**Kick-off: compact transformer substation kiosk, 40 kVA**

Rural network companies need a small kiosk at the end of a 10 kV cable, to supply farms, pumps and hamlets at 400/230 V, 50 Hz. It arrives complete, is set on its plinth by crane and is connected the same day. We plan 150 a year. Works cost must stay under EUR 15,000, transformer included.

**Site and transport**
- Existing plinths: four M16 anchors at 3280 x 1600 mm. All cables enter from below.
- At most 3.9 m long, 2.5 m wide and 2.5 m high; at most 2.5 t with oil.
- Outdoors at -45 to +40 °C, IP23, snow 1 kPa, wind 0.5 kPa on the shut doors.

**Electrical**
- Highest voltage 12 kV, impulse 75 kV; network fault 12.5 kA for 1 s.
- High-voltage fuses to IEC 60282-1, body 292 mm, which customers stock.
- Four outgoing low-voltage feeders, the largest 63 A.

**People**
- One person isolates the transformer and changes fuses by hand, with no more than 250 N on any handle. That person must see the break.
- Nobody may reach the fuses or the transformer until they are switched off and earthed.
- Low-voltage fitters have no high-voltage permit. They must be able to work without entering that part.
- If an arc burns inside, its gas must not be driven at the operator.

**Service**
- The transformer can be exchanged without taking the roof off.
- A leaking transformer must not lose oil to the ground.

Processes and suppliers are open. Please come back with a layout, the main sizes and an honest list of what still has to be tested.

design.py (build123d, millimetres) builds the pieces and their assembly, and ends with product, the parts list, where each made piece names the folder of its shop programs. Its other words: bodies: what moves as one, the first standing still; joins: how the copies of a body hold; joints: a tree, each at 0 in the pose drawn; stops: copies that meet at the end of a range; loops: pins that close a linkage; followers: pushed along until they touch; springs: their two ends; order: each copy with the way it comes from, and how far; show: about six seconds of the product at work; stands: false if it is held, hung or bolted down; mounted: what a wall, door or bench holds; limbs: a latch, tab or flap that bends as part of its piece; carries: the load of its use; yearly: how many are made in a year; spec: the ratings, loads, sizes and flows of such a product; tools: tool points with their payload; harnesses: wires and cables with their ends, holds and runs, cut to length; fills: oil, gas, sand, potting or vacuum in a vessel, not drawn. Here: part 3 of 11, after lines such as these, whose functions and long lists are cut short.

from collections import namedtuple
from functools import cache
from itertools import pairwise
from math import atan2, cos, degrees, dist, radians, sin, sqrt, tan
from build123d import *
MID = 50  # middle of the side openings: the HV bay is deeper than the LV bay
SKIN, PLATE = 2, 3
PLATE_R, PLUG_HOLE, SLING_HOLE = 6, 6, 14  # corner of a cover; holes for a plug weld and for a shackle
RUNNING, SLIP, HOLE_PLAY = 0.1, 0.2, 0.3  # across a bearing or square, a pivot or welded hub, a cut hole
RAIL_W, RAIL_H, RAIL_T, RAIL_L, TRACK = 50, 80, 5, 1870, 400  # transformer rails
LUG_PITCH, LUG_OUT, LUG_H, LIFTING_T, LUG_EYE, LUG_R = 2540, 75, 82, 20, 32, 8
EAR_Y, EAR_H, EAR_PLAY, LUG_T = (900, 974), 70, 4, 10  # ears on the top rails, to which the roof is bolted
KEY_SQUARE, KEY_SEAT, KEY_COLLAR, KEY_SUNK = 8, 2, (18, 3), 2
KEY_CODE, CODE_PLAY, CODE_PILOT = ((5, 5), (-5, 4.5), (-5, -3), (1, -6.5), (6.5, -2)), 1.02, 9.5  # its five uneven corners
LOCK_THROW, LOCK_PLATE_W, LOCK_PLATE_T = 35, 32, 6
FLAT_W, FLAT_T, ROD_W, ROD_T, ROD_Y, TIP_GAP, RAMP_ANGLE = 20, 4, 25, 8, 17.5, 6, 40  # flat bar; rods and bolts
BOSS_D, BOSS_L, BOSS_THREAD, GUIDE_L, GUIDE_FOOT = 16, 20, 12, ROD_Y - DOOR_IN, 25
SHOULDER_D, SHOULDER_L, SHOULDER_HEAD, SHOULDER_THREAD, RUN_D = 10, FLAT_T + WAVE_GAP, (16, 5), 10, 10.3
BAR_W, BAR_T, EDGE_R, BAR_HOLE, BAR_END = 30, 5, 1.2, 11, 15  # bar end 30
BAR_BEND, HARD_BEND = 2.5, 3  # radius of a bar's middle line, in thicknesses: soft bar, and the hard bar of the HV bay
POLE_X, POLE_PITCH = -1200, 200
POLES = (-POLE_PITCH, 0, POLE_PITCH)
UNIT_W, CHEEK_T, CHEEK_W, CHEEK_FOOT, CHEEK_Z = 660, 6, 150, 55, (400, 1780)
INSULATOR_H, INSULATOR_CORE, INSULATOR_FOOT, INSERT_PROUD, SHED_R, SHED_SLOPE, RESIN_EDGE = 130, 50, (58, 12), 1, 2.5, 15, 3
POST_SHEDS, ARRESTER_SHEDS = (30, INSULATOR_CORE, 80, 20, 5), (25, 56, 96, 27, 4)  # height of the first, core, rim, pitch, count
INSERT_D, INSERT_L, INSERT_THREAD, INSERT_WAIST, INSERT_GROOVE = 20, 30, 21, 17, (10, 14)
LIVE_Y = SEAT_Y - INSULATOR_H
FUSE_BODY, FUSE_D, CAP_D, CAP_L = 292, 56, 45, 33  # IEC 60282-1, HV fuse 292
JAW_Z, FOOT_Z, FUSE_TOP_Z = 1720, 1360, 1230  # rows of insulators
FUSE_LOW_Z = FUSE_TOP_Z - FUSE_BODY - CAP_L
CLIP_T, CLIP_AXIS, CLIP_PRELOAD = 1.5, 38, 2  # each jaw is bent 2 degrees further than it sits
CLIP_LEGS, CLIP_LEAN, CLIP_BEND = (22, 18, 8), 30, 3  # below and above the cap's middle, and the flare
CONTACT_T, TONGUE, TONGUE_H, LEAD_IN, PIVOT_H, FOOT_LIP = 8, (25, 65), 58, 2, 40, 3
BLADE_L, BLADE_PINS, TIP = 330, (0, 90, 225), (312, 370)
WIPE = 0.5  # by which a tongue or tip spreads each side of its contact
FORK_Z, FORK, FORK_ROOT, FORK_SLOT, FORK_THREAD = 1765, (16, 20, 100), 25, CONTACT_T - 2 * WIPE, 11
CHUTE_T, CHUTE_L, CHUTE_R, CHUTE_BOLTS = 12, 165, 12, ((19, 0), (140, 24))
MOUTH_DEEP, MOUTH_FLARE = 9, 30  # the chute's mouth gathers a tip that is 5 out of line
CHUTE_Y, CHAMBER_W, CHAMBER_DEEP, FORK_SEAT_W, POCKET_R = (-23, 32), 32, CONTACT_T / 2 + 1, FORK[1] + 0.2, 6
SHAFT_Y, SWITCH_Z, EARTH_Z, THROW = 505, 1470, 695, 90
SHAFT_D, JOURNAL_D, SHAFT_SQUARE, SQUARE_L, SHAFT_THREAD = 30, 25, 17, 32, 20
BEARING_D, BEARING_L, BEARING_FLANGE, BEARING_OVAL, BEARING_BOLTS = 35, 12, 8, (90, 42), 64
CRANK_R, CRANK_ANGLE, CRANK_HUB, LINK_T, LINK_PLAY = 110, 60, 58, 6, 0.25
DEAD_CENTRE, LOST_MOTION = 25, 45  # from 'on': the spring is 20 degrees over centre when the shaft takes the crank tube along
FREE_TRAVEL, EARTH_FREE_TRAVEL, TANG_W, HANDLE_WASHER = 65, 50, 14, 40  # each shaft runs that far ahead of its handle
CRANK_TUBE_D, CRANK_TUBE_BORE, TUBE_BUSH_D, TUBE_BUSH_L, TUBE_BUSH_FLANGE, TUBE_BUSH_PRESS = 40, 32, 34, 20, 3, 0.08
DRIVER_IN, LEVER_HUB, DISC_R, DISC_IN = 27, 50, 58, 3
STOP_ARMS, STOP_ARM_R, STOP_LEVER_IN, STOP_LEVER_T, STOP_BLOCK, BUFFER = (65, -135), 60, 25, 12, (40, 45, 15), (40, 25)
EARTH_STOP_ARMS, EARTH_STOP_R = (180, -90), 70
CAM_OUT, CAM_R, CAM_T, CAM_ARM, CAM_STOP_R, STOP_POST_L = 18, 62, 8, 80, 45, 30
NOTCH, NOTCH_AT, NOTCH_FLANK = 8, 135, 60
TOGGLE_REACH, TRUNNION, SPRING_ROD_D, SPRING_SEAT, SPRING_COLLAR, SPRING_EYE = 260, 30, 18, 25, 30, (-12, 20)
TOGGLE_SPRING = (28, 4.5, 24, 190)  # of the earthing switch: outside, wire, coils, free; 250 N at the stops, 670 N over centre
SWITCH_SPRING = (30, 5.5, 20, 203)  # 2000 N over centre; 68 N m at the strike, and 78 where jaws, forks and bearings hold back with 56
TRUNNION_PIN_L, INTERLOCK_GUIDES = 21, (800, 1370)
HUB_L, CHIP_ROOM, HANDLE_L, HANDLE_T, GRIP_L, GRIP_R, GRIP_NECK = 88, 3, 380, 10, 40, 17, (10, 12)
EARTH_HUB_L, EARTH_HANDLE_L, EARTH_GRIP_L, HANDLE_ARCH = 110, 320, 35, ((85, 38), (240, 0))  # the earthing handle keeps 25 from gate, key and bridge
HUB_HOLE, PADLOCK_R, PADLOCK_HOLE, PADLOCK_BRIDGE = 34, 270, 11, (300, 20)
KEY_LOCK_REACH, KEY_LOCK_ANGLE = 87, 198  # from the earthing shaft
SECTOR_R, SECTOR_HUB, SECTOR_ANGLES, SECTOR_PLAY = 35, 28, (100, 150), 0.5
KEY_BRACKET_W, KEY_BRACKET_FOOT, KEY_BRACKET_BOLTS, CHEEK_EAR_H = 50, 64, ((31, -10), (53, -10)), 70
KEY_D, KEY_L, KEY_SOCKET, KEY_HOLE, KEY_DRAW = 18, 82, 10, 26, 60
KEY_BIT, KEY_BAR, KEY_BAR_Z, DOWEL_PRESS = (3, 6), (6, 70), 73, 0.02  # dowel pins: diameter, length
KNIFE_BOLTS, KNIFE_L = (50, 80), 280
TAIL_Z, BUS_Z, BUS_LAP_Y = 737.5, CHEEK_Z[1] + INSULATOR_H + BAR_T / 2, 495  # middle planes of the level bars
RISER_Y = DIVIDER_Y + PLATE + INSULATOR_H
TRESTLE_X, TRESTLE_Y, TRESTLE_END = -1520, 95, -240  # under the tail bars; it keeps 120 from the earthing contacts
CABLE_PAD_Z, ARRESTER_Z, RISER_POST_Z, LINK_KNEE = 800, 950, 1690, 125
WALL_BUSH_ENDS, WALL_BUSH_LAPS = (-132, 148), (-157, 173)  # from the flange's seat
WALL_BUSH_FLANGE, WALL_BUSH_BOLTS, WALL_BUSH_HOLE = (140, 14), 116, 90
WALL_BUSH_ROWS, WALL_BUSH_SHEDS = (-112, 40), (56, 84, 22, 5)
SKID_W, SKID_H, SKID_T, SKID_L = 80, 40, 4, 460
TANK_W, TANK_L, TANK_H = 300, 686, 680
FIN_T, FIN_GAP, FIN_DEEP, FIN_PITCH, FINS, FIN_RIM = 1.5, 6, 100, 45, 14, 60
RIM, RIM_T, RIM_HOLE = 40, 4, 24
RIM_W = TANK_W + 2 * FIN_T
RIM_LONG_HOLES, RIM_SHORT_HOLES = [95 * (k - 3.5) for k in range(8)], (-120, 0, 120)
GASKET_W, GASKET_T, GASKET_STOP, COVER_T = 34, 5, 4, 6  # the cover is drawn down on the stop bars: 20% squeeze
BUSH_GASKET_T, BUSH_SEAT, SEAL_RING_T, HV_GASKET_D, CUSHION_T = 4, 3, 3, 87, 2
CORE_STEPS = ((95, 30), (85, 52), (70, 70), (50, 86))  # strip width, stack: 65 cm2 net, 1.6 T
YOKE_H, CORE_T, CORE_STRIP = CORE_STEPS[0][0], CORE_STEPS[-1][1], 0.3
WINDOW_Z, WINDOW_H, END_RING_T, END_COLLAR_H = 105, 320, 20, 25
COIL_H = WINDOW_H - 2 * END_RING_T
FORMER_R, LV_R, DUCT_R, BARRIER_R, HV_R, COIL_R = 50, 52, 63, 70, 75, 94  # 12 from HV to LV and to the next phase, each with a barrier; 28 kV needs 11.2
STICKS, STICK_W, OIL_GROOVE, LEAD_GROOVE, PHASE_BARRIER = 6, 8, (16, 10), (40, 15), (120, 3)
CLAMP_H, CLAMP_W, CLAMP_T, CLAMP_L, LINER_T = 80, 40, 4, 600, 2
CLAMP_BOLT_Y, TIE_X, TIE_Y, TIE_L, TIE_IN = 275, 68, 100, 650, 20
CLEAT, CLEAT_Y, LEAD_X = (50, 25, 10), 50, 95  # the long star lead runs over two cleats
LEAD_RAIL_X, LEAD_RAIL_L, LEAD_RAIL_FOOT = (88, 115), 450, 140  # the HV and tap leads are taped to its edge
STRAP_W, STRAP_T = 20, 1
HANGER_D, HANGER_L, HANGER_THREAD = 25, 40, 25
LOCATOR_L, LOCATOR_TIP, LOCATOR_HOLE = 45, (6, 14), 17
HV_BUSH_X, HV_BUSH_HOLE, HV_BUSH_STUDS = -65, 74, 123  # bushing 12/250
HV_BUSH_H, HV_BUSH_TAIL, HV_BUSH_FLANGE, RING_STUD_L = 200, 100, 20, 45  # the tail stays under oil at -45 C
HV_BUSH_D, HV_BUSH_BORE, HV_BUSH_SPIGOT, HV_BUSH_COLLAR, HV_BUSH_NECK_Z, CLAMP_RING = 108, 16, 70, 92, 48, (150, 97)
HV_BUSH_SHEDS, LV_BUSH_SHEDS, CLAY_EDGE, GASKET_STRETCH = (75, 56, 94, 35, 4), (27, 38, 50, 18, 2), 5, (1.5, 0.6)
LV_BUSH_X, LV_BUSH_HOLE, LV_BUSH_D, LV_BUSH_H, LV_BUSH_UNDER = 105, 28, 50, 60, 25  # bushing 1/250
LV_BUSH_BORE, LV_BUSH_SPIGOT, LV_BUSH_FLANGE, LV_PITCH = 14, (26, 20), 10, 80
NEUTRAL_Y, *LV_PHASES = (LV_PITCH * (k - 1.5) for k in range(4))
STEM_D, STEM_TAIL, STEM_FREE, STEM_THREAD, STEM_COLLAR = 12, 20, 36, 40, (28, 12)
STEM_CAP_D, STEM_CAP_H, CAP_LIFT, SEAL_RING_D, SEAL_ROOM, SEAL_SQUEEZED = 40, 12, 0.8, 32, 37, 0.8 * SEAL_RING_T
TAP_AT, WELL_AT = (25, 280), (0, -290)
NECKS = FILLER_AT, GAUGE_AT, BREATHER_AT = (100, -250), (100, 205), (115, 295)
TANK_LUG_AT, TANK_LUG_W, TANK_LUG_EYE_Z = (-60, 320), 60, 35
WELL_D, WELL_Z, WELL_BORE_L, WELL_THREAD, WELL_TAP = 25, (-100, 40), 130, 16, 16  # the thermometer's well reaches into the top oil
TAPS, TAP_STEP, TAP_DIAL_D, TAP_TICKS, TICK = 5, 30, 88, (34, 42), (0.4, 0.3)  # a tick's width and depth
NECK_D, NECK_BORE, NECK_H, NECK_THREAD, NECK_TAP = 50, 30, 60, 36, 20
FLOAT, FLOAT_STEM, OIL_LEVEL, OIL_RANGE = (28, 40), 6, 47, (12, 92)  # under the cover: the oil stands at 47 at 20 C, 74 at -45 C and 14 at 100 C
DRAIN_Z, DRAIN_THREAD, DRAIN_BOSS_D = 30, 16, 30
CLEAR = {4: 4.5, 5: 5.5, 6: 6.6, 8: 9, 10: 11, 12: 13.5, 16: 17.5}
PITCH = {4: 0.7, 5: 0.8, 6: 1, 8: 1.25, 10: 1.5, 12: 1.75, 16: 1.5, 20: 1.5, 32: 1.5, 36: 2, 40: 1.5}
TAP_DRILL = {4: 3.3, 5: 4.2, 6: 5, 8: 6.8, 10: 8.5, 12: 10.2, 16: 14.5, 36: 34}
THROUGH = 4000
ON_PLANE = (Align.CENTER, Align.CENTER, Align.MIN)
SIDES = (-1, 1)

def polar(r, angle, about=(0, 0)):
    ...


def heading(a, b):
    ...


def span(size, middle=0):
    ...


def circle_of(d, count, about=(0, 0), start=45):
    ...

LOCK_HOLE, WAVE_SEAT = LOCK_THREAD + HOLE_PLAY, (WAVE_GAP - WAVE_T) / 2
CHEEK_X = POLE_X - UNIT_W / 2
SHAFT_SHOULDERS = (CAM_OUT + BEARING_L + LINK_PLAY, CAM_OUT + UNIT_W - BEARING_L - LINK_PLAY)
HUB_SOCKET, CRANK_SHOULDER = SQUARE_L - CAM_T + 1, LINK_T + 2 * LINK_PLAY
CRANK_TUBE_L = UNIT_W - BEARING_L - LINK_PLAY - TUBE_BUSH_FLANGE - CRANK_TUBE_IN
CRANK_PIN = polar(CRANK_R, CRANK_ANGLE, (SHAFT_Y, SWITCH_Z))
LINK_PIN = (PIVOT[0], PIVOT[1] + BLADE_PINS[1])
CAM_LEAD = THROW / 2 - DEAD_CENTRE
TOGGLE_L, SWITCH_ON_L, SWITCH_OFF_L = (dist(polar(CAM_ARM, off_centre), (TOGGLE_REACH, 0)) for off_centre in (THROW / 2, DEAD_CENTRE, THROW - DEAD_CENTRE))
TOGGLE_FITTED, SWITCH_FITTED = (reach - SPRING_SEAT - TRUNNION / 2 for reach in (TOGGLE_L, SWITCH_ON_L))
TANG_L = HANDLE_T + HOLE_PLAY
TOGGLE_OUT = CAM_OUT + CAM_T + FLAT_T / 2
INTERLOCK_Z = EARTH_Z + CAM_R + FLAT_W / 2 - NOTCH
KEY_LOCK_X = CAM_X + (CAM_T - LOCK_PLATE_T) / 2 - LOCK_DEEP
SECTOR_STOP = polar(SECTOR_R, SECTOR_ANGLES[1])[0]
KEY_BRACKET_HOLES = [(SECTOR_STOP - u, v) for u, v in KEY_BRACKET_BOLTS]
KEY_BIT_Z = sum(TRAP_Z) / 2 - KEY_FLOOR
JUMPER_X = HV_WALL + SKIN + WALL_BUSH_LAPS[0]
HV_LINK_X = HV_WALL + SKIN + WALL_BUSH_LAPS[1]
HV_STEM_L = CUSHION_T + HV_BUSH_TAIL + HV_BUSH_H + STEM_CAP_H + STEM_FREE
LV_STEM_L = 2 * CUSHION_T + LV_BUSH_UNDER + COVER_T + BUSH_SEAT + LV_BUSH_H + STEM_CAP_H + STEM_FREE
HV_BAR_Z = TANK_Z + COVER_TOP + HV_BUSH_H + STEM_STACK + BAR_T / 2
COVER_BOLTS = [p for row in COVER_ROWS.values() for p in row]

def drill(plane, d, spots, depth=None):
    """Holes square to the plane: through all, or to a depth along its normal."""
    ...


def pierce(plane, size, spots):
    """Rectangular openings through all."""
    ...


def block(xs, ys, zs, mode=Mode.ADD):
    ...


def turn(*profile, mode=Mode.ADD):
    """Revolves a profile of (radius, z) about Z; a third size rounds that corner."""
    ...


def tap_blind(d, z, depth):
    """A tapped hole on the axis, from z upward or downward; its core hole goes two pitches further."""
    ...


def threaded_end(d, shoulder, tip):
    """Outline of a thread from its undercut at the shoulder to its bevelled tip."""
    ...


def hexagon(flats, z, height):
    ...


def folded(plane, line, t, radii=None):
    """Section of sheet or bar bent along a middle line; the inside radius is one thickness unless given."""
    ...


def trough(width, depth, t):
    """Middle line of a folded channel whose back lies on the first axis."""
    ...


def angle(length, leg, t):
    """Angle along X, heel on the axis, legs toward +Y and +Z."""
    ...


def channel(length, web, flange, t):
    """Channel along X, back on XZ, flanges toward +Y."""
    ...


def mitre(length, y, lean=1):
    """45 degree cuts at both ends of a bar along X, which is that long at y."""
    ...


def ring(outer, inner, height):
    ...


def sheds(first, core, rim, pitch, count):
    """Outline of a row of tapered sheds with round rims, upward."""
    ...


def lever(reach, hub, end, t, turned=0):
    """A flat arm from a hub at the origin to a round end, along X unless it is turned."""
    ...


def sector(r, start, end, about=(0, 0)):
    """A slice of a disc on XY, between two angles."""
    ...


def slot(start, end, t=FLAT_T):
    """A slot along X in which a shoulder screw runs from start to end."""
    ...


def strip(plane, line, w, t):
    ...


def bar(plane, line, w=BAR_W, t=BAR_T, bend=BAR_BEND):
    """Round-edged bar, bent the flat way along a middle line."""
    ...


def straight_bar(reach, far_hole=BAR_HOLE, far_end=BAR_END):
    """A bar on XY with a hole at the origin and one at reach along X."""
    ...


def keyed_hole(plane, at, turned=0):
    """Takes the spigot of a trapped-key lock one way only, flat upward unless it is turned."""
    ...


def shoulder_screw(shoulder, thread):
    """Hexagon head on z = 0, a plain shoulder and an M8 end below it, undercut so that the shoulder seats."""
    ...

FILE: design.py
@cache
def make_arc_chute_left():
    """Half of the narrow chamber; the arc drives gas from its walls. X runs out from the bar."""
    with BuildPart() as part:
        with BuildSketch() as outline:
            with Locations((CHUTE_L / 2, sum(CHUTE_Y) / 2)):
                Rectangle(CHUTE_L, CHUTE_Y[1] - CHUTE_Y[0])
            fillet(outline.vertices().group_by(Axis.X)[-1], CHUTE_R)
        extrude(amount=CHUTE_T)
        with BuildSketch():
            with Locations((FORK_ROOT - 1, CHAMBER_W / 2)):
                RectangleRounded(CHUTE_L, CHUTE_L, POCKET_R, align=(Align.MIN, Align.MAX))
        extrude(amount=CHAMBER_DEEP, mode=Mode.SUBTRACT)
        with BuildSketch():
            RectangleRounded(2 * (FORK[2] + POCKET_R), FORK_SEAT_W, POCKET_R)
        extrude(amount=FORK[0] / 2, mode=Mode.SUBTRACT)
        with BuildSketch():  # room for the fork's leg to spring
            with Locations((FORK_ROOT - 1, 0)):
                RectangleRounded(FORK[2] + POCKET_R - FORK_ROOT + 1, FORK_SEAT_W, POCKET_R, align=(Align.MIN, Align.CENTER))
        extrude(amount=FORK[0] / 2 + 2 * WIPE, mode=Mode.SUBTRACT)
        drill(Plane.XY, CLEAR[5], CHUTE_BOLTS)
        split(bisect_by=Plane((CHUTE_L, 0, MOUTH_DEEP), z_dir=(-sin(radians(MOUTH_FLARE)), 0, cos(radians(MOUTH_FLARE)))), keep=Keep.TOP)
    return part.part


@cache
def make_arc_chute_right():
    with BuildPart() as part:
        add(make_arc_chute_left())
        mirror(about=Plane.XY, mode=Mode.REPLACE)
    return part.part


@cache
def make_switch_shaft():
    """Along Z from the cam's seat; a square carries cam and handle."""
    with BuildPart() as part:
        (first, last), end, journal = SHAFT_SHOULDERS, CAM_OUT + UNIT_W + BEARING_FLANGE + 2, (JOURNAL_D - RUNNING) / 2
        turn((0, 0), (journal, 0), (journal, first), (SHAFT_D / 2, first), (SHAFT_D / 2, last), (journal, last), (journal, end - 1), (journal - 1, end), (0, end))
        block(span(SHAFT_SQUARE), span(SHAFT_SQUARE), (-SQUARE_L, 0))
        tap_blind(10, -SQUARE_L, SHAFT_THREAD)
    return part.part


@cache
def make_shaft_bearing():
    with BuildPart() as part:
        with BuildSketch():
            SlotOverall(*BEARING_OVAL, rotation=90)
        extrude(amount=-BEARING_FLANGE)
        Cylinder(BEARING_D / 2, BEARING_L, align=ON_PLANE)
        drill(Plane.XY, JOURNAL_D, [(0, 0)])
        drill(Plane.XY, CLEAR[6], [(0, s * BEARING_BOLTS / 2) for s in SIDES])
    return part.part


@cache
def make_switch_driver():
    """Welded on the shaft; its post strikes the crank tube's disc."""
    with BuildPart() as part:
        lever(CAM_STOP_R, LEVER_HUB, BAR_W, CONTACT_T)
        drill(Plane.XY, SHAFT_D + SLIP, [(0, 0)])
    return part.part


@cache
def make_crank_tube():
    """Carries the three cranks and the stop lever, and turns freely on the shaft in a bush at each end."""
    with BuildPart() as part:
        ring(CRANK_TUBE_D, CRANK_TUBE_BORE, CRANK_TUBE_L)
        for z, way in ((0, 1), (CRANK_TUBE_L, -1)):
            drill(Plane.XY.offset(z), TUBE_BUSH_D, [(0, 0)], way * (TUBE_BUSH_L + LEAD_IN))
    return part.part


@cache
def make_tube_bush():
    """Pressed in as far as its flange, which lies below z = 0."""
    with BuildPart() as part:
        bore, seat, rim = (SHAFT_D + SLIP) / 2, (TUBE_BUSH_D + TUBE_BUSH_PRESS) / 2, CRANK_TUBE_D / 2
        turn((bore, -TUBE_BUSH_FLANGE), (rim, -TUBE_BUSH_FLANGE), (rim, 0), (seat, 0), (seat, TUBE_BUSH_L - LEAD_IN), (seat - 0.5, TUBE_BUSH_L), (bore, TUBE_BUSH_L))
    return part.part


@cache
def make_notched_disc():
    """The driver's post has half the throw in its notch."""
    with BuildPart() as part:
        with BuildSketch():
            Circle(DISC_R)
            Circle((CRANK_TUBE_D + SLIP) / 2, mode=Mode.SUBTRACT)
        extrude(amount=CAM_T)
        with BuildSketch():
            apex = polar(-BOSS_D / 2 / sin(radians(LOST_MOTION / 2)), LOST_MOTION / 2)
            Polygon(apex, polar(2 * DISC_R, 0, apex), polar(2 * DISC_R, LOST_MOTION, apex), align=None)
            Circle(CAM_STOP_R - BOSS_D / 2 - LEAD_IN, mode=Mode.SUBTRACT)
        extrude(amount=CAM_T, mode=Mode.SUBTRACT)
        fillet(part.faces().filter_by(GeomType.PLANE).sort_by(SortBy.AREA)[:2].edges().filter_by(Axis.Z), CAM_T / 2)
    return part.part


@cache
def make_switch_crank():
    with BuildPart() as part:
        lever(CRANK_R, CRANK_HUB, BAR_W, CONTACT_T)
        drill(Plane.XY, CRANK_TUBE_D + SLIP, [(0, 0)])
        drill(Plane.XY, 8, [(CRANK_R, 0)])  # tapped M8
    return part.part


def two_armed_lever(arms, reach, seat):
    """Its arms meet two stops behind the shaft, which leaves the shaft free to come out at the front."""
    with BuildSketch() as outline:
        Circle(CRANK_HUB / 2)
        for angle in arms:
            with Locations(polar(reach / 2, angle)):
                SlotCenterToCenter(reach, BAR_W, rotation=angle)
    extrude(outline.sketch, amount=STOP_LEVER_T)
    drill(Plane.XY, seat + SLIP, [(0, 0)])


@cache
def make_stop_lever():
    with BuildPart() as part:
        two_armed_lever(STOP_ARMS, STOP_ARM_R, CRANK_TUBE_D)
    return part.part


@cache
def make_earthing_stop_lever():
    """A buffer takes the toggle's blow at each end: 17 J at most, in 6 mm and with 6 kN."""
    with BuildPart() as part:
        two_armed_lever(EARTH_STOP_ARMS, EARTH_STOP_R, SHAFT_D)
    return part.part


@cache
def make_stop_block():
    """Stands on the rear cheek, along +Y. One stops the crank tube as the blades shut; the others carry the buffers."""
    with BuildPart() as part:
        block(span(STOP_BLOCK[0]), (-STOP_LEVER_IN, STOP_BLOCK[1] - STOP_LEVER_IN), (-STOP_BLOCK[2], 0))
        drill(Plane.XY, 8, [(0, 0)])  # tapped M8
    return part.part


@cache
def make_buffer():
    with BuildPart() as part:
        r, high, stud = BUFFER[0] / 2, BUFFER[1], 10
        turn((0, -stud), (4, -stud), (4, 0), (r, 0), (r, 2), (r - 1, high / 2), (r, high - 2), (r, high), (0, high))
    return part.part


@cache
def make_crank_screw():
    with BuildPart() as part:
        shoulder_screw(CRANK_SHOULDER, CONTACT_T)
    return part.part


@cache
def make_insulating_link():
    with BuildPart() as part:
        reach = dist(CRANK_PIN, LINK_PIN)
        lever(reach, BAR_W, BAR_W, LINK_T)
        drill(Plane.XY, SHOULDER_D + SLIP, [(0, 0), (reach, 0)])
    return part.part


@cache
def make_knife_lug():
    with BuildPart() as part:
        lever(KNIFE_BOLTS[1], LEVER_HUB, BAR_W, CONTACT_T)
        drill(Plane.XY, SHAFT_D + SLIP, [(0, 0)])
        drill(Plane.XY, CLEAR[8], [(x, 0) for x in KNIFE_BOLTS])
    return part.part


@cache
def make_earthing_blade():
    with BuildPart() as part:
        bar(Plane.XZ, [(KNIFE_BOLTS[0] - BAR_END, BAR_T / 2), (KNIFE_L, BAR_T / 2)])
        drill(Plane.XY, CLEAR[8], [(x, 0) for x in KNIFE_BOLTS])
        drill(Plane.XY, SHOULDER_D + SLIP, [(BLADE_PINS[-1], 0)])
    return part.part


@cache
def make_blade_spacer():
    """Keeps the open earthing blades far enough apart to find their tongue."""
    with BuildPart() as part:
        ring(BOSS_D, SHOULDER_D + SLIP, CONTACT_T - 2 * WIPE)
    return part.part


def toggle_cam(lead):
    """Spring arm and the notch for the interlock bar in one plate."""
    lever(CAM_ARM, 2 * CAM_R, BAR_W, CAM_T, lead)
    root = polar(CAM_R + FLAT_W / 2 - NOTCH - FLAT_W / 2 / sin(radians(NOTCH_FLANK)), NOTCH_AT)
    with BuildSketch() as openings:
        Polygon(root, *[polar(2 * FLAT_W, NOTCH_AT + s * NOTCH_FLANK, root) for s in SIDES], align=None)
        Rectangle(SHAFT_SQUARE + RUNNING, SHAFT_SQUARE + RUNNING, rotation=45)
    extrude(openings.sketch, amount=CAM_T, mode=Mode.SUBTRACT)
    drill(Plane.XY, 8, [polar(CAM_ARM, lead)])  # tapped M8


@cache
def make_switch_cam():
    """Its arm leads, so that dead centre comes early in the opening stroke."""
    with BuildPart() as part:
        toggle_cam(CAM_LEAD)
        play = degrees(SLIP / CAM_STOP_R)
        with BuildSketch():  # for the stop post
            with BuildLine(mode=Mode.PRIVATE):
                way = CenterArc((0, 0), CAM_STOP_R, 180 + play, THROW - 2 * play)
            SlotArc(way, BOSS_D + 2 * SLIP)
        extrude(amount=CAM_T, mode=Mode.SUBTRACT)
    return part.part


@cache
def make_toggle_cam():
    """The earthing switch's cam has a second notch, for the key lock."""
    with BuildPart() as part:
        toggle_cam(0)
        earthed = 1.5 * THROW
        entry = SECTOR_ANGLES[0] + earthed
        extrude(sector(SECTOR_R + SECTOR_PLAY, entry - 90, entry, polar(KEY_LOCK_REACH, KEY_LOCK_ANGLE + earthed)), amount=CAM_T, mode=Mode.SUBTRACT)
    return part.part


@cache
def make_spring_rod():
    """Along Z from its flat eye."""
    with BuildPart() as part:
        rod, end = SPRING_ROD_D / 2, round(SWITCH_OFF_L) + TRUNNION / 2 + 5
        turn((0, SPRING_EYE[0]), (SPRING_COLLAR / 2, SPRING_EYE[0]), (SPRING_COLLAR / 2, SPRING_SEAT), (rod, SPRING_SEAT), (rod, end - 1), (rod - 1, end), (0, end))
        for s in SIDES:
            block((s * FLAT_T / 2, s * SPRING_COLLAR), span(2 * SPRING_COLLAR), SPRING_EYE, Mode.SUBTRACT)
        drill(Plane.YZ, SHOULDER_D + SLIP, [(0, 0)])
    return part.part


@cache
def make_toggle_spring():
    with BuildPart() as part:
        ring(TOGGLE_SPRING[0], TOGGLE_SPRING[0] - 2 * TOGGLE_SPRING[1], TOGGLE_FITTED)
    return part.part


@cache
def make_switch_spring():
    with BuildPart() as part:
        ring(SWITCH_SPRING[0], SWITCH_SPRING[0] - 2 * SWITCH_SPRING[1], SWITCH_FITTED)
    return part.part


@cache
def make_spring_trunnion():
    """Swivels in the cheek; the spring rod slides through it."""
    with BuildPart() as part:
        block(span(TRUNNION), span(TRUNNION), (-TOGGLE_OUT - TRUNNION / 2, 0))
        turn((0, 0), (BOSS_D / 2, 0), (BOSS_D / 2, CHEEK_T + LINK_PLAY), *threaded_end(12, CHEEK_T + LINK_PLAY, TRUNNION_PIN_L), (0, TRUNNION_PIN_L))
        drill(Plane.YZ, SPRING_ROD_D + 0.5, [(0, -TOGGLE_OUT)])
    return part.part


@cache
def make_interlock_bar():
    """Too long to clear both cams at once: one notch must take an end. A handle forced out of turn loads it with 2000 N."""
    with BuildPart() as part:
        reach = SWITCH_Z - EARTH_Z - 2 * CAM_R + NOTCH - FLAT_W - 0.5
        lever(reach, FLAT_W, FLAT_W, CAM_T)
        with BuildSketch(), Locations((reach / 2, 0)):
            SlotOverall(reach - FLAT_W, BAR_W)
        extrude(amount=CAM_T)
        for z in INTERLOCK_GUIDES:
            slot(z - INTERLOCK_Z - NOTCH - HOLE_PLAY, z - INTERLOCK_Z, CAM_T)
    return part.part


@cache
def make_key_lock_bracket():
    """Its face lies on YZ round the lock; the web stops the sector, and the foot is bolted to the cheek."""
    with BuildPart() as part:
        web, foot = SECTOR_STOP - CHEEK_T / 2, CHEEK_X - KEY_LOCK_X - CHEEK_T / 2
        strip(Plane.XY, [(CHEEK_T / 2, KEY_BRACKET_W / 2), (CHEEK_T / 2, web), (foot, web), (foot, SECTOR_STOP - KEY_BRACKET_FOOT)], KEY_BRACKET_W, CHEEK_T)
        keyed_hole(Plane.YZ, (0, 0))
        drill(Plane.YZ, CLEAR[6], KEY_BRACKET_HOLES)
    return part.part


@cache
def make_locking_sector():
    """Turns into the earthing cam's notch only when the earth is on; its round rim then bars the cam and can't be driven back."""
    with BuildPart() as part:
        extrude(sector(SECTOR_R, *SECTOR_ANGLES), amount=LOCK_PLATE_T)
        Cylinder(SECTOR_HUB / 2, LOCK_PLATE_T, align=ON_PLANE)
        pierce(Plane.XY, (KEY_SQUARE + RUNNING, KEY_SQUARE + RUNNING), [(0, 0)])
    return part.part


@cache
def make_interlock_key():
    """A coded socket at z = 0; its bit and cross bar are pressed-in dowel pins."""
    with BuildPart() as part:
        Cylinder(KEY_D / 2, KEY_L, align=ON_PLANE)
        chamfer(part.edges().filter_by(GeomType.CIRCLE), 0.5)
        drill(Plane.XY, CODE_PILOT, [(0, 0)], KEY_SOCKET + CHIP_ROOM)
        with BuildSketch():
            Polygon(*[(CODE_PLAY * x, CODE_PLAY * y) for x, y in KEY_CODE], align=None)
        extrude(amount=KEY_SOCKET, mode=Mode.SUBTRACT)
        drill(Plane.YZ, KEY_BIT[0] - DOWEL_PRESS, [(0, KEY_BIT_Z)], -KEY_D)
        drill(Plane.YZ, KEY_BAR[0] - DOWEL_PRESS, [(0, KEY_BAR_Z)])
    return part.part


def handle_hub(length):
    """A square socket for the shaft; the arm turns on its tang."""
    ring(SHAFT_D, CLEAR[10], -TANG_L)
    block(span(SHAFT_D), span(TANG_W), (-TANG_L, 0), Mode.INTERSECT)
    ring(SHAFT_D, CLEAR[10], length)
    drill(Plane.XY.offset(length), SHAFT_SQUARE + 0.5, [(0, 0)], -HUB_SOCKET - CHIP_ROOM)
    block(span(SHAFT_SQUARE + RUNNING), span(SHAFT_SQUARE + RUNNING), (length - HUB_SOCKET, length), Mode.SUBTRACT)


@cache
def make_handle_hub():
    with BuildPart() as part:
        handle_hub(EARTH_HUB_L)
    return part.part


@cache
def make_switch_hub():
    with BuildPart() as part:
        handle_hub(HUB_L)
    return part.part


def handle_arm(reach, free_travel, arch=()):
    """Two dogs in its eye push the tang as far as dead centre. The tang then runs away from them: a hand can't slow the blades, nor the spring throw the arm."""
    with BuildSketch() as outline:
        Circle(LEVER_HUB / 2)
        for a, b in pairwise([(0, 0), *arch, (reach, 0)]):
            with Locations((Vector(a) + Vector(b)) / 2):
                SlotCenterToCenter(dist(a, b), BAR_W, rotation=heading(a, b))
    extrude(outline.sketch, amount=HANDLE_T)
    drill(Plane.XY, 10, [(reach, 0)])  # tapped M10
    drill(Plane.XY, PADLOCK_HOLE, [(PADLOCK_R, 0)])
    apex = polar((TANG_W + HOLE_PLAY) / 2 / cos(radians(free_travel / 2)), 90 - free_travel / 2)
    with BuildSketch() as eye:
        Circle((SHAFT_D + HOLE_PLAY) / 2)
        with PolarLocations(0, 2):
            Polygon(apex, polar(SHAFT_D, 0, apex), polar(SHAFT_D, 180 - free_travel, apex), align=None, mode=Mode.SUBTRACT)
    extrude(eye.sketch, amount=HANDLE_T, mode=Mode.SUBTRACT)


@cache
def make_handle_arm():
    """Of the earthing switch; it arches over the key."""
    with BuildPart() as part:
        handle_arm(EARTH_HANDLE_L, EARTH_FREE_TRAVEL, HANDLE_ARCH)
    return part.part


@cache
def make_switch_arm():
    with BuildPart() as part:
        handle_arm(HANDLE_L, FREE_TRAVEL)
    return part.part


@cache
def make_handle_washer():
    with BuildPart() as part:
        ring(HANDLE_WASHER, CLEAR[10], PLATE)
    return part.part


def ball_grip(length):
    turn((0, -HANDLE_T), *threaded_end(10, 0, -HANDLE_T)[::-1], (GRIP_NECK[0], 0), GRIP_NECK, (0, GRIP_NECK[1]))
    with Locations((0, 0, length - GRIP_R)):
        Sphere(GRIP_R)


@cache
def make_handle_grip():
    with BuildPart() as part:
        ball_grip(GRIP_L)
    return part.part


@cache
def make_earthing_grip():
    with BuildPart() as part:
        ball_grip(EARTH_GRIP_L)
    return part.part


@cache
def make_fuse_clip():
    """HV clips 292: sprung jaws on a cap of 45, flared to lead it in."""
    with BuildPart() as part:
        belly, (below, above, flare) = ((CAP_D + CLIP_T) / 2 / cos(radians(CLIP_LEAN)), CLIP_AXIS), CLIP_LEGS
        knee, throat = polar(below, 270 - CLIP_LEAN, belly), polar(above, 90 + CLIP_LEAN, belly)
        half = [(knee[0], CLIP_T / 2), knee, belly, throat, polar(flare, 90 - CLIP_LEAN, throat)]
        radii = [CLIP_BEND, CLIP_BEND, CAP_D / 2, CLIP_BEND]
        extrude(folded(Plane.XZ, [(-x, z) for x, z in half[::-1]] + half, CLIP_T, radii[::-1] + radii), amount=BAR_W / 2, both=True)
        drill(Plane.XY, BAR_HOLE, [(0, 0)])
    return part.part


@cache
def make_hv_fuse():
    with BuildPart() as part:
        Cylinder(CAP_D / 2, FUSE_BODY + 2 * CAP_L)
        chamfer(part.edges().filter_by(GeomType.CIRCLE), 1)
        Cylinder(FUSE_D / 2, FUSE_BODY)
    return part.part


@cache
def make_surge_arrester():
    with BuildPart() as part:
        core = ARRESTER_SHEDS[1] / 2
        turn((0, 0), (core, 0), *sheds(*ARRESTER_SHEDS), (core, INSULATOR_H), (0, INSULATOR_H))
        drill(Plane.XY, 10, [(0, 0)], INSERT_THREAD)
        drill(Plane.XY.offset(INSULATOR_H), 10, [(0, 0)], -INSERT_THREAD)
    return part.part


# ================================================================ HV bay: bars, each about its first hole
RISER_TOP, LINK_RISE, LINK_REACH = BUS_Z + BAR_T - CABLE_PAD_Z, HV_BAR_Z - TAIL_Z - BAR_T, MID + HV_BUSH_X - HV_LINK_X
RISER_LINE = [(BAR_T / 2, -BAR_END), (BAR_T / 2, RISER_TOP), (BUS_LAP_Y - RISER_Y - BAR_END, RISER_TOP)]
TOP_BAR_LINE = [(-BAR_T / 2, -TONGUE[1]), (-BAR_T / 2, BUS_Z - JAW_Z), (BUS_LAP_Y - LIVE_Y + BAR_END, BUS_Z - JAW_Z)]
TAIL_LINES = [[(-BAR_T / 2, BAR_END), (-BAR_T / 2, TAIL_Z - FUSE_LOW_Z), (y - LIVE_Y - BAR_END, TAIL_Z - FUSE_LOW_Z)] for y in POLES]
HV_LINK_LINE = [(-BAR_END, 0), (LINK_KNEE, 0), (LINK_KNEE, LINK_RISE), (LINK_REACH + BAR_END, LINK_RISE)]


@cache
def make_cable_riser():
    """On the arrester and two posts: a fault of 31 kA peak gives 77 MPa. The site's cable lug comes with its bolts."""
    with BuildPart() as part:
        bar(Plane.YZ, RISER_LINE, bend=HARD_BEND)
        drill(Plane.XZ, BAR_HOLE, [(0, z) for z in (0, 2 * BAR_END, ARRESTER_Z - CABLE_PAD_Z, RISER_POST_Z - CABLE_PAD_Z)])
        drill(Plane.XY, BAR_HOLE, [(0, BUS_LAP_Y - RISER_Y)])
    return part.part


@cache
def make_top_bar():
    with BuildPart() as part:
        bar(Plane.YZ, TOP_BAR_LINE, bend=HARD_BEND)
        drill(Plane.XZ, BAR_HOLE, [(0, 0)])
        drill(Plane.XZ, CLEAR[6], [(0, FORK_Z - JAW_Z)])
        drill(Plane.XY, BAR_HOLE, [(0, BUS_LAP_Y - LIVE_Y)])
    return part.part


@cache
def make_middle_bar():
    with BuildPart() as part:
        straight_bar(FOOT_Z - FUSE_TOP_Z, far_end=TONGUE[1])
    return part.part


def tail_bar(phase):
    """From the lower fuse clip, over the earthing contact, to the line of its wall bushing."""
    bar(Plane.YZ, TAIL_LINES[phase], bend=HARD_BEND)
    drill(Plane.XZ, BAR_HOLE, [(0, 0)])
    drill(Plane.XY, BAR_HOLE, [(0, y - LIVE_Y) for y in sorted({POLES[phase], TRESTLE_Y, POLE_PITCH}) if y >= POLES[phase]])


@cache
def make_tail_bar_a():
    with BuildPart() as part:
        tail_bar(0)
    return part.part


@cache
def make_tail_bar_b():
    with BuildPart() as part:
        tail_bar(1)
    return part.part


@cache
def make_tail_bar_c():
    with BuildPart() as part:
        tail_bar(2)
    return part.part

@cache
def make_jumper_bar_a():
    with BuildPart() as part:
        straight_bar(JUMPER_X - POLE_X - POLES[0])
    return part.part


@cache
def make_jumper_bar_b():
    with BuildPart() as part:
        straight_bar(JUMPER_X - POLE_X - POLES[1])
    return part.part


@cache
def make_jumper_bar_c():
    with BuildPart() as part:
        straight_bar(JUMPER_X - POLE_X - POLES[2])
    return part.part


@cache
def make_bushing_bar():
    with BuildPart() as part:
        straight_bar(WALL_BUSH_LAPS[1] - WALL_BUSH_LAPS[0])
    return part.part


@cache
def make_wall_bushing():
    """Cast round its bar; the flange sits on z = 0."""
    with BuildPart() as part:
        (low, high), (flange, thick), core = WALL_BUSH_ENDS, WALL_BUSH_FLANGE, WALL_BUSH_SHEDS[0] / 2
        below, above = (sheds(first, *WALL_BUSH_SHEDS) for first in WALL_BUSH_ROWS)
        turn((0, low), (core, low, RESIN_EDGE), *below, (core, 0), (flange / 2, 0), (flange / 2, thick), (core, thick), *above, (core, high, RESIN_EDGE), (0, high))
        with BuildSketch():
            RectangleRounded(BAR_W, BAR_T, EDGE_R)
        extrude(amount=THROUGH, both=True, mode=Mode.SUBTRACT)
        drill(Plane.XY, CLEAR[8], circle_of(WALL_BUSH_BOLTS, 3, start=90))
    return part.part


@cache
def make_hv_link_bar():
    with BuildPart() as part:
        bar(Plane.XZ, HV_LINK_LINE)
        drill(Plane.XY, BAR_HOLE, [(0, 0)])
        drill(Plane.XY, STEM_D + 1, [(LINK_REACH, 0)])
    return part.part


# ================================================================ Transformer
@cache
def make_tank_shell():
    """Floor and both ends in one fold."""
    with BuildPart() as part:
        extrude(folded(Plane.YZ, trough(TANK_L, TANK_H, PLATE), PLATE), amount=TANK_W / 2, both=True)
        drill(Plane.XZ, DRAIN_THREAD - 2, [(0, DRAIN_Z)], TANK_L)
    return part.part


@cache
def make_finned_wall():
    with BuildPart() as part:
        block((0, TANK_L), (0, FIN_T), (0, TANK_H))
        with Locations((TANK_L / 2, 0, TANK_H / 2)), GridLocations(FIN_PITCH, 0, FINS, 1):
            Box(FIN_GAP + 2 * FIN_T, FIN_DEEP, TANK_H - 2 * FIN_RIM, align=(Align.CENTER, Align.MIN, Align.CENTER))
            Box(FIN_GAP, FIN_DEEP - FIN_T, TANK_H - 2 * (FIN_RIM + FIN_T), align=(Align.CENTER, Align.MIN, Align.CENTER), mode=Mode.SUBTRACT)
    return part.part


def tank_rim(length, holes):
    angle(length + 2 * RIM, RIM, RIM_T)
    mitre(length, 0, -1)
    drill(Plane.XY, CLEAR[8], [(x, RIM_HOLE) for x in holes])


@cache
def make_long_tank_rim():
    with BuildPart() as part:
        tank_rim(TANK_L, RIM_LONG_HOLES)
    return part.part


@cache
def make_short_tank_rim():
    with BuildPart() as part:
        tank_rim(RIM_W, RIM_SHORT_HOLES)
    return part.part


@cache
def make_long_gasket_stop():
    with BuildPart() as part:
        block(span(TANK_L + RIM), (RIM - GASKET_STOP, RIM), (-GASKET_STOP, 0))
    return part.part


@cache
def make_short_gasket_stop():
    with BuildPart() as part:
        block(span(RIM_W + RIM), (RIM - GASKET_STOP, RIM), (-GASKET_STOP, 0))
    return part.part


@cache
def make_tank_skid():
    with BuildPart() as part:
        channel(SKID_L, SKID_W, SKID_H, SKID_T)
        drill(Plane.XZ, CLEAR[12], [(s * TRACK / 2, 0) for s in SIDES])
    return part.part


@cache
def make_drain_boss():
    with BuildPart() as part:
        ring(DRAIN_BOSS_D, DRAIN_THREAD, BOSS_L)  # tapped M16 x 1.5
    return part.part


@cache
def make_drain_plug():
    with BuildPart() as part:
        turn((0, -14), (DRAIN_THREAD / 2, -14), (DRAIN_THREAD / 2, 0), (11, 0), (11, 3), (0, 3))
        hexagon(17, 3, 6)
    return part.part


@cache
def make_cover_gasket():
    with BuildPart() as part:
        Box(RIM_W + 2 * GASKET_W, TANK_L + 2 * GASKET_W, GASKET_T, align=ON_PLANE)
        pierce(Plane.XY, (RIM_W, TANK_L), [(0, 0)])
        drill(Plane.XY, CLEAR[8], COVER_BOLTS)
    return part.part


@cache
def make_tank_cover():
    with BuildPart() as part:
        with BuildSketch():
            RectangleRounded(RIM_W + 2 * RIM, TANK_L + 2 * RIM, PLATE_R)
        extrude(amount=COVER_T)
        drill(Plane.XY, CLEAR[8], COVER_BOLTS)
        drill(Plane.XY, HV_BUSH_HOLE, [(HV_BUSH_X, y) for y in POLES])  # tank hole 12/250
        drill(Plane.XY, LV_BUSH_HOLE, [(LV_BUSH_X, y) for y in (NEUTRAL_Y, *LV_PHASES)])  # tank hole 1/250
        drill(Plane.XY, NECK_BORE, NECKS)
        drill(Plane.XY, LOCK_HOLE, [TAP_AT])
        drill(Plane.XY, WELL_D + SLIP, [WELL_AT])
    return part.part


@cache
def make_cover_neck():
    with BuildPart() as part:
        ring(NECK_D, NECK_BORE, NECK_H)
        drill(Plane.XY.offset(NECK_H), TAP_DRILL[NECK_THREAD], [(0, 0)], -NECK_TAP - 2 * PITCH[NECK_THREAD])
        drill(Plane.XY.offset(NECK_H), NECK_THREAD, [(0, 0)], -NECK_TAP)  # tapped M36 x 2
    return part.part


@cache
def make_thermometer_well():
    """Shut at its foot, so that the thermometer comes out without opening the tank."""
    with BuildPart() as part:
        (foot, top), bore = WELL_Z, TAP_DRILL[WELL_THREAD] / 2
        turn((0, foot), (WELL_D / 2, foot), (WELL_D / 2, top), (bore, top), (bore, top - WELL_BORE_L), (0, top - WELL_BORE_L - 0.6 * bore))
        drill(Plane.XY.offset(top), WELL_THREAD, [(0, 0)], -WELL_TAP)  # tapped M16 x 1.5
    return part.part


@cache
def make_oil_thermometer():
    with BuildPart() as part:
        turn((0, -125), (4, -125), (4, -12), (WELL_THREAD / 2, -12), (WELL_THREAD / 2, 0), (10, 0), (10, 10), (31.5, 10, 2), (31.5, 24, 1), (28.5, 24), (28.5, 23), (0, 23))
        hexagon(22, 0, 8)
        with BuildSketch(Plane.XY.offset(23)):
            with PolarLocations(24, 13, -45, 270, endpoint=True):
                Rectangle(5, 1)
            Rectangle(1, 20, align=(Align.CENTER, Align.MIN))
            Circle(3)
        extrude(amount=-TICK[1], mode=Mode.SUBTRACT)
    return part.part


@cache
def make_cover_lug():
    with BuildPart() as part:
        with BuildSketch(Plane.XZ):
            Rectangle(TANK_LUG_W, TANK_LUG_EYE_Z, align=(Align.CENTER, Align.MIN))
            with Locations((0, TANK_LUG_EYE_Z)):
                Circle(TANK_LUG_W / 2)
                Circle(LUG_EYE / 2, mode=Mode.SUBTRACT)
        extrude(amount=LUG_T / 2, both=True)
    return part.part


@cache
def make_core_hanger():
    with BuildPart() as part:
        Cylinder(HANGER_D / 2, HANGER_L, align=ON_PLANE)
        tap_blind(10, 0, HANGER_THREAD)
    return part.part


@cache
def make_locating_pin():
    """Stands on the tank's floor and keeps the hanging core from swaying on the road."""
    with BuildPart() as part:
        tip, taper = LOCATOR_TIP
        turn((0, 0), (BOSS_D / 2, 0), (BOSS_D / 2, LOCATOR_L - taper), (tip / 2, LOCATOR_L), (0, LOCATOR_L))
    return part.part


@cache
def make_relief_valve():
    """Also the filler cap."""
    with BuildPart() as part:
        turn((0, -16), (NECK_THREAD / 2, -16), (NECK_THREAD / 2, 0), (20, 0), (20, 28), (28, 28), (28, 46), (22, 52), (0, 52))
        hexagon(46, 0, 12)
    return part.part


FLOAT_Z, FLOAT_HIGH, FLOAT_LOW = (-NECK_H - COVER_T - level for level in (OIL_LEVEL, *OIL_RANGE))


@cache
def make_oil_gauge():
    """Its float rides between two collars on the stem, and follows the oil to below the top of the tap changer's rack."""
    with BuildPart() as part:
        stem, high, low = FLOAT_STEM / 2, FLOAT_HIGH + FLOAT[1] / 2, FLOAT_LOW - FLOAT[1] / 2
        turn((0, low), (stem, low), (stem, -16), (NECK_THREAD / 2, -16), (NECK_THREAD / 2, 0), (16, 0), (16, 62), (12, 66), (0, 66))
        hexagon(46, 0, 12)
        with Locations((0, 0, high), (0, 0, low - PLATE)):
            Cylinder(FLOAT_STEM, PLATE, align=ON_PLANE)
    return part.part


@cache
def make_oil_gauge_float():
    with BuildPart() as part:
        Cylinder(FLOAT[0] / 2, FLOAT[1])
        fillet(part.edges().filter_by(GeomType.CIRCLE), PLATE_R)
        drill(Plane.XY, FLOAT_STEM + HOLE_PLAY, [(0, 0)])
    return part.part


@cache
def make_breather():
    """Dries the air that the oil draws in as it cools, and keeps the tank free of pressure."""
    with BuildPart() as part:
        turn((10, 12), (10, -16), (NECK_THREAD / 2, -16), (NECK_THREAD / 2, 0), (20, 0), (20, 16), (32, 20), (32, 30), (30, 30), (30, 110), (32, 110), (32, 126, 4), (0, 126), (0, 12))
        with BuildSketch():
            RegularPolygon(23, 6, major_radius=False)
            Circle(10, mode=Mode.SUBTRACT)
        extrude(amount=12)
    return part.part


def packets(outline):
    """Stacks the core's steps outward from the middle; outline(width) gives the corners of a strip on YZ."""
    for (_, inner), (width, outer) in pairwise(((0, 0), *CORE_STEPS)):
        with BuildSketch(Plane.YZ.offset(inner / 2), Plane.YZ.offset(-outer / 2)) as strips:
            Polygon(*outline(width), align=None)
        extrude(strips.sketch, amount=(outer - inner) / 2, dir=(1, 0, 0))


@cache
def make_outer_limb():
    with BuildPart() as part:
        packets(lambda w: [(-w / 2, 0), (w / 2, -w), (w / 2, WINDOW_H + w), (-w / 2, WINDOW_H)])
    return part.part


@cache
def make_centre_limb():
    with BuildPart() as part:
        packets(lambda w: [(-w / 2, 0), (0, -w / 2), (w / 2, 0), (w / 2, WINDOW_H), (0, WINDOW_H + w / 2), (-w / 2, WINDOW_H)])
    return part.part


@cache
def make_yoke():
    """Flat toward the window, with a V notch for the centre limb."""
    with BuildPart() as part:
        packets(lambda w: [(w / 2 - POLE_PITCH, 0), (-w / 2, 0), (0, w / 2), (w / 2, 0), (POLE_PITCH - w / 2, 0), (POLE_PITCH + w / 2, w), (-POLE_PITCH - w / 2, w)])
    return part.part


@cache
def make_yoke_clamp():
    with BuildPart() as part:
        channel(CLAMP_L, CLAMP_H, CLAMP_W, CLAMP_T)
        drill(Plane.XZ, CLEAR[12], [(s * CLAMP_BOLT_Y, 0) for s in SIDES])
        drill(Plane.XY, CLEAR[10], [(s * TIE_Y, TIE_X - CORE_T / 2 - LINER_T) for s in SIDES])
        drill(Plane.XY, LOCATOR_HOLE, [(s * TRACK / 2, TIE_X - CORE_T / 2 - LINER_T) for s in SIDES])
        drill(Plane.XY, CLEAR[8], [(s * CLEAT_Y, TIE_X - CORE_T / 2 - LINER_T) for s in SIDES], CLAMP_H)
    return part.part


@cache
def make_lead_cleat():
    with BuildPart() as part:
        block((-BAR_END, CLEAT[0] - BAR_END), span(CLEAT[1]), (0, CLEAT[2]))
        drill(Plane.XY, CLEAR[8], [(0, 0)])
    return part.part


@cache
def make_lead_rail():
    """Bolted on the upper yoke clamp, between the tie rods."""
    with BuildPart() as part:
        (near, far), heel = LEAD_RAIL_X, TIE_X - BAR_END
        half = [(heel, LEAD_RAIL_FOOT / 2), (near, LEAD_RAIL_FOOT / 2), (near, LEAD_RAIL_L / 2), (far, LEAD_RAIL_L / 2)]
        with BuildSketch() as outline:
            Polygon(*[(x, -y) for x, y in half], *half[::-1], align=None)
            fillet(outline.vertices(), PLATE_R)
        extrude(amount=CLEAT[2])
        drill(Plane.XY, CLEAR[8], [(TIE_X, s * CLEAT_Y) for s in SIDES])
    return part.part


@cache
def make_cover_earth_strap():
    """Bridges the gasket under the head and nut of one cover bolt, where rim and cover are left bare."""
    with BuildPart() as part:
        low, high, bight = -STRAP_T / 2, RIM_T + GASKET_STOP + COVER_T + STRAP_T / 2, RIM - RIM_HOLE + 3 * STRAP_T
        strip(Plane.XZ, [(-STRAP_W / 2, low), (bight, low), (bight, high), (-STRAP_W / 2, high)], STRAP_W, STRAP_T)
        drill(Plane.XY, CLEAR[8], [(0, 0)])
    return part.part


@cache
def make_core_earth_strap():
    # Earths the core at one point, under a tie rod's nut. Its leg, tucked between the yoke's sheets, lies against a packet
    with BuildPart() as part:
        (_, stack), (ledge, _) = CORE_STEPS[1:3]
        x = (stack + STRAP_T) / 2 - TIE_X
        strip(Plane.XZ, [(x, ledge + 1 - CLAMP_H), (x, STRAP_T / 2), (BAR_END, STRAP_T / 2)], STRAP_W, STRAP_T)
        drill(Plane.XY, CLEAR[10], [(0, 0)])
    return part.part


@cache
def make_clamp_liner():
    with BuildPart() as part:
        block(span(2 * POLE_PITCH + YOKE_H), (-LINER_T, 0), span(CLAMP_H))
    return part.part


@cache
def make_coil_end_ring():
    """Its face toward the coil has a groove from each channel of the oil duct to the rim; the LV leads leave by the wide one. Its flats hold the phase barriers."""
    with BuildPart() as part:
        ring(POLE_PITCH, 2 * FORMER_R, END_RING_T)
        block(span(2 * POLE_PITCH), span(POLE_PITCH - PHASE_BARRIER[1]), (0, END_RING_T), Mode.INTERSECT)
        with BuildSketch(), PolarLocations(POLE_PITCH / 2, STICKS):
            SlotCenterToCenter(POLE_PITCH - 2 * DUCT_R, OIL_GROOVE[0])
        extrude(amount=OIL_GROOVE[1], mode=Mode.SUBTRACT)
        block((FORMER_R / 2, POLE_PITCH), span(LEAD_GROOVE[0]), (0, LEAD_GROOVE[1]), Mode.SUBTRACT)
    return part.part


@cache
def make_coil_former():
    with BuildPart() as part:
        ring(2 * LV_R, 2 * FORMER_R, COIL_H)
    return part.part


@cache
def make_lv_winding():
    """Paper-covered strip, in layers."""
    with BuildPart() as part:
        ring(2 * DUCT_R, 2 * LV_R, COIL_H)
    return part.part


@cache
def make_duct_stick():
    with BuildPart() as part:
        block((DUCT_R, BARRIER_R - RUNNING), span(STICK_W), (0, COIL_H))
    return part.part


@cache
def make_barrier_tube():
    with BuildPart() as part:
        ring(2 * HV_R, 2 * BARRIER_R, COIL_H)
    return part.part


@cache
def make_hv_winding():
    """Enamelled wire, tapped in steps of 2.5% at the star end."""
    with BuildPart() as part:
        ring(2 * COIL_R, 2 * HV_R, COIL_H - 2 * END_COLLAR_H)
    return part.part


@cache
def make_end_collar():
    """Fills the barrier tube's overhang at each end of the HV winding: 37 of creepage to the LV winding, and 25 of paper under its leads."""
    with BuildPart() as part:
        ring(2 * COIL_R, 2 * HV_R, END_COLLAR_H)
    return part.part


@cache
def make_phase_barrier():
    with BuildPart() as part:
        block(span(PHASE_BARRIER[0]), span(PHASE_BARRIER[1]), (0, WINDOW_H))
    return part.part


@cache
def make_hv_bushing():
    """Bushing 12/250; the flange sits on z = 0."""
    with BuildPart() as part:
        bore, spigot, flange, collar, core = (d / 2 for d in (HV_BUSH_BORE, HV_BUSH_SPIGOT, HV_BUSH_D, HV_BUSH_COLLAR, HV_BUSH_SHEDS[1]))
        turn((bore, -HV_BUSH_TAIL), (spigot, -HV_BUSH_TAIL, CLAY_EDGE), (spigot, 0), (flange, 0), (flange, HV_BUSH_FLANGE), (collar, HV_BUSH_FLANGE),
             (collar, HV_BUSH_FLANGE + COVER_T, CLAY_EDGE), (core, HV_BUSH_NECK_Z, core), *sheds(*HV_BUSH_SHEDS), (core, HV_BUSH_H, CLAY_EDGE), (bore, HV_BUSH_H))
    return part.part


@cache
def make_hv_bushing_gasket():
    with BuildPart() as part:
        ring(HV_GASKET_D, HV_BUSH_SPIGOT - GASKET_STRETCH[0], BUSH_GASKET_T)  # stretched over the porcelain
    return part.part


@cache
def make_flange_cushion():
    """One lies under the porcelain's flange as the gasket's stop, and one between the flange and its clamp ring."""
    with BuildPart() as part:
        ring(HV_BUSH_STUDS - CLEAR[10], CLAMP_RING[1], BUSH_SEAT)
    return part.part


@cache
def make_foot_cushion():
    with BuildPart() as part:
        ring(LV_BUSH_D, LV_BUSH_HOLE, CUSHION_T)
    return part.part


@cache
def make_collar_cushion():
    with BuildPart() as part:
        ring(STEM_COLLAR[0], STEM_D + HOLE_PLAY, CUSHION_T)
    return part.part


@cache
def make_bushing_clamp_ring():
    with BuildPart() as part:
        ring(*CLAMP_RING, COVER_T)
        drill(Plane.XY, CLEAR[10], circle_of(HV_BUSH_STUDS, 4))
    return part.part


def stem(top):
    """Threaded M12 at both ends; its collar bears on a cushion under the porcelain at z = 0, and the lead is brazed below it."""
    r = STEM_D / 2
    turn((0, -STEM_TAIL), (r - 1, -STEM_TAIL), (r, 1 - STEM_TAIL), (r, top - 1), (r - 1, top), (0, top))


@cache
def make_stem_collar():
    with BuildPart() as part:
        ring(STEM_COLLAR[0], STEM_D, STEM_COLLAR[1])  # tapped M12
    return part.part


@cache
def make_hv_stem():
    with BuildPart() as part:
        stem(HV_STEM_L)
    return part.part


@cache
def make_lv_stem():
    with BuildPart() as part:
        stem(LV_STEM_L)
    return part.part


@cache
def make_stem_seal():
    with BuildPart() as part:
        ring(SEAL_RING_D, STEM_D, SEAL_RING_T)
    return part.part


@cache
def make_stem_cap():
    """Bears on the seal; its rim stays clear of the porcelain."""
    with BuildPart() as part:
        bore, rim = STEM_D / 2 + 0.25, STEM_CAP_D / 2
        turn((bore, SEAL_SQUEEZED), (SEAL_ROOM / 2, SEAL_SQUEEZED), (SEAL_ROOM / 2, CAP_LIFT), (rim, CAP_LIFT), (rim, STEM_CAP_H / 2), (rim - STEM_CAP_H / 2, STEM_CAP_H), (bore, STEM_CAP_H))
    return part.part


@cache
def make_lv_bushing():
    """Bushing 1/250; its spigot passes the cover."""
    with BuildPart() as part:
        bore, spigot, flange, core = (d / 2 for d in (LV_BUSH_BORE, LV_BUSH_SPIGOT[0], LV_BUSH_D, LV_BUSH_SHEDS[1]))
        turn((bore, -LV_BUSH_SPIGOT[1]), (spigot, -LV_BUSH_SPIGOT[1]), (spigot, 0), (flange, 0), (flange, LV_BUSH_FLANGE, CLAY_EDGE), (core, LV_BUSH_FLANGE + flange - core, CLAY_EDGE),
             *sheds(*LV_BUSH_SHEDS), (core, LV_BUSH_H), (bore, LV_BUSH_H))
    return part.part
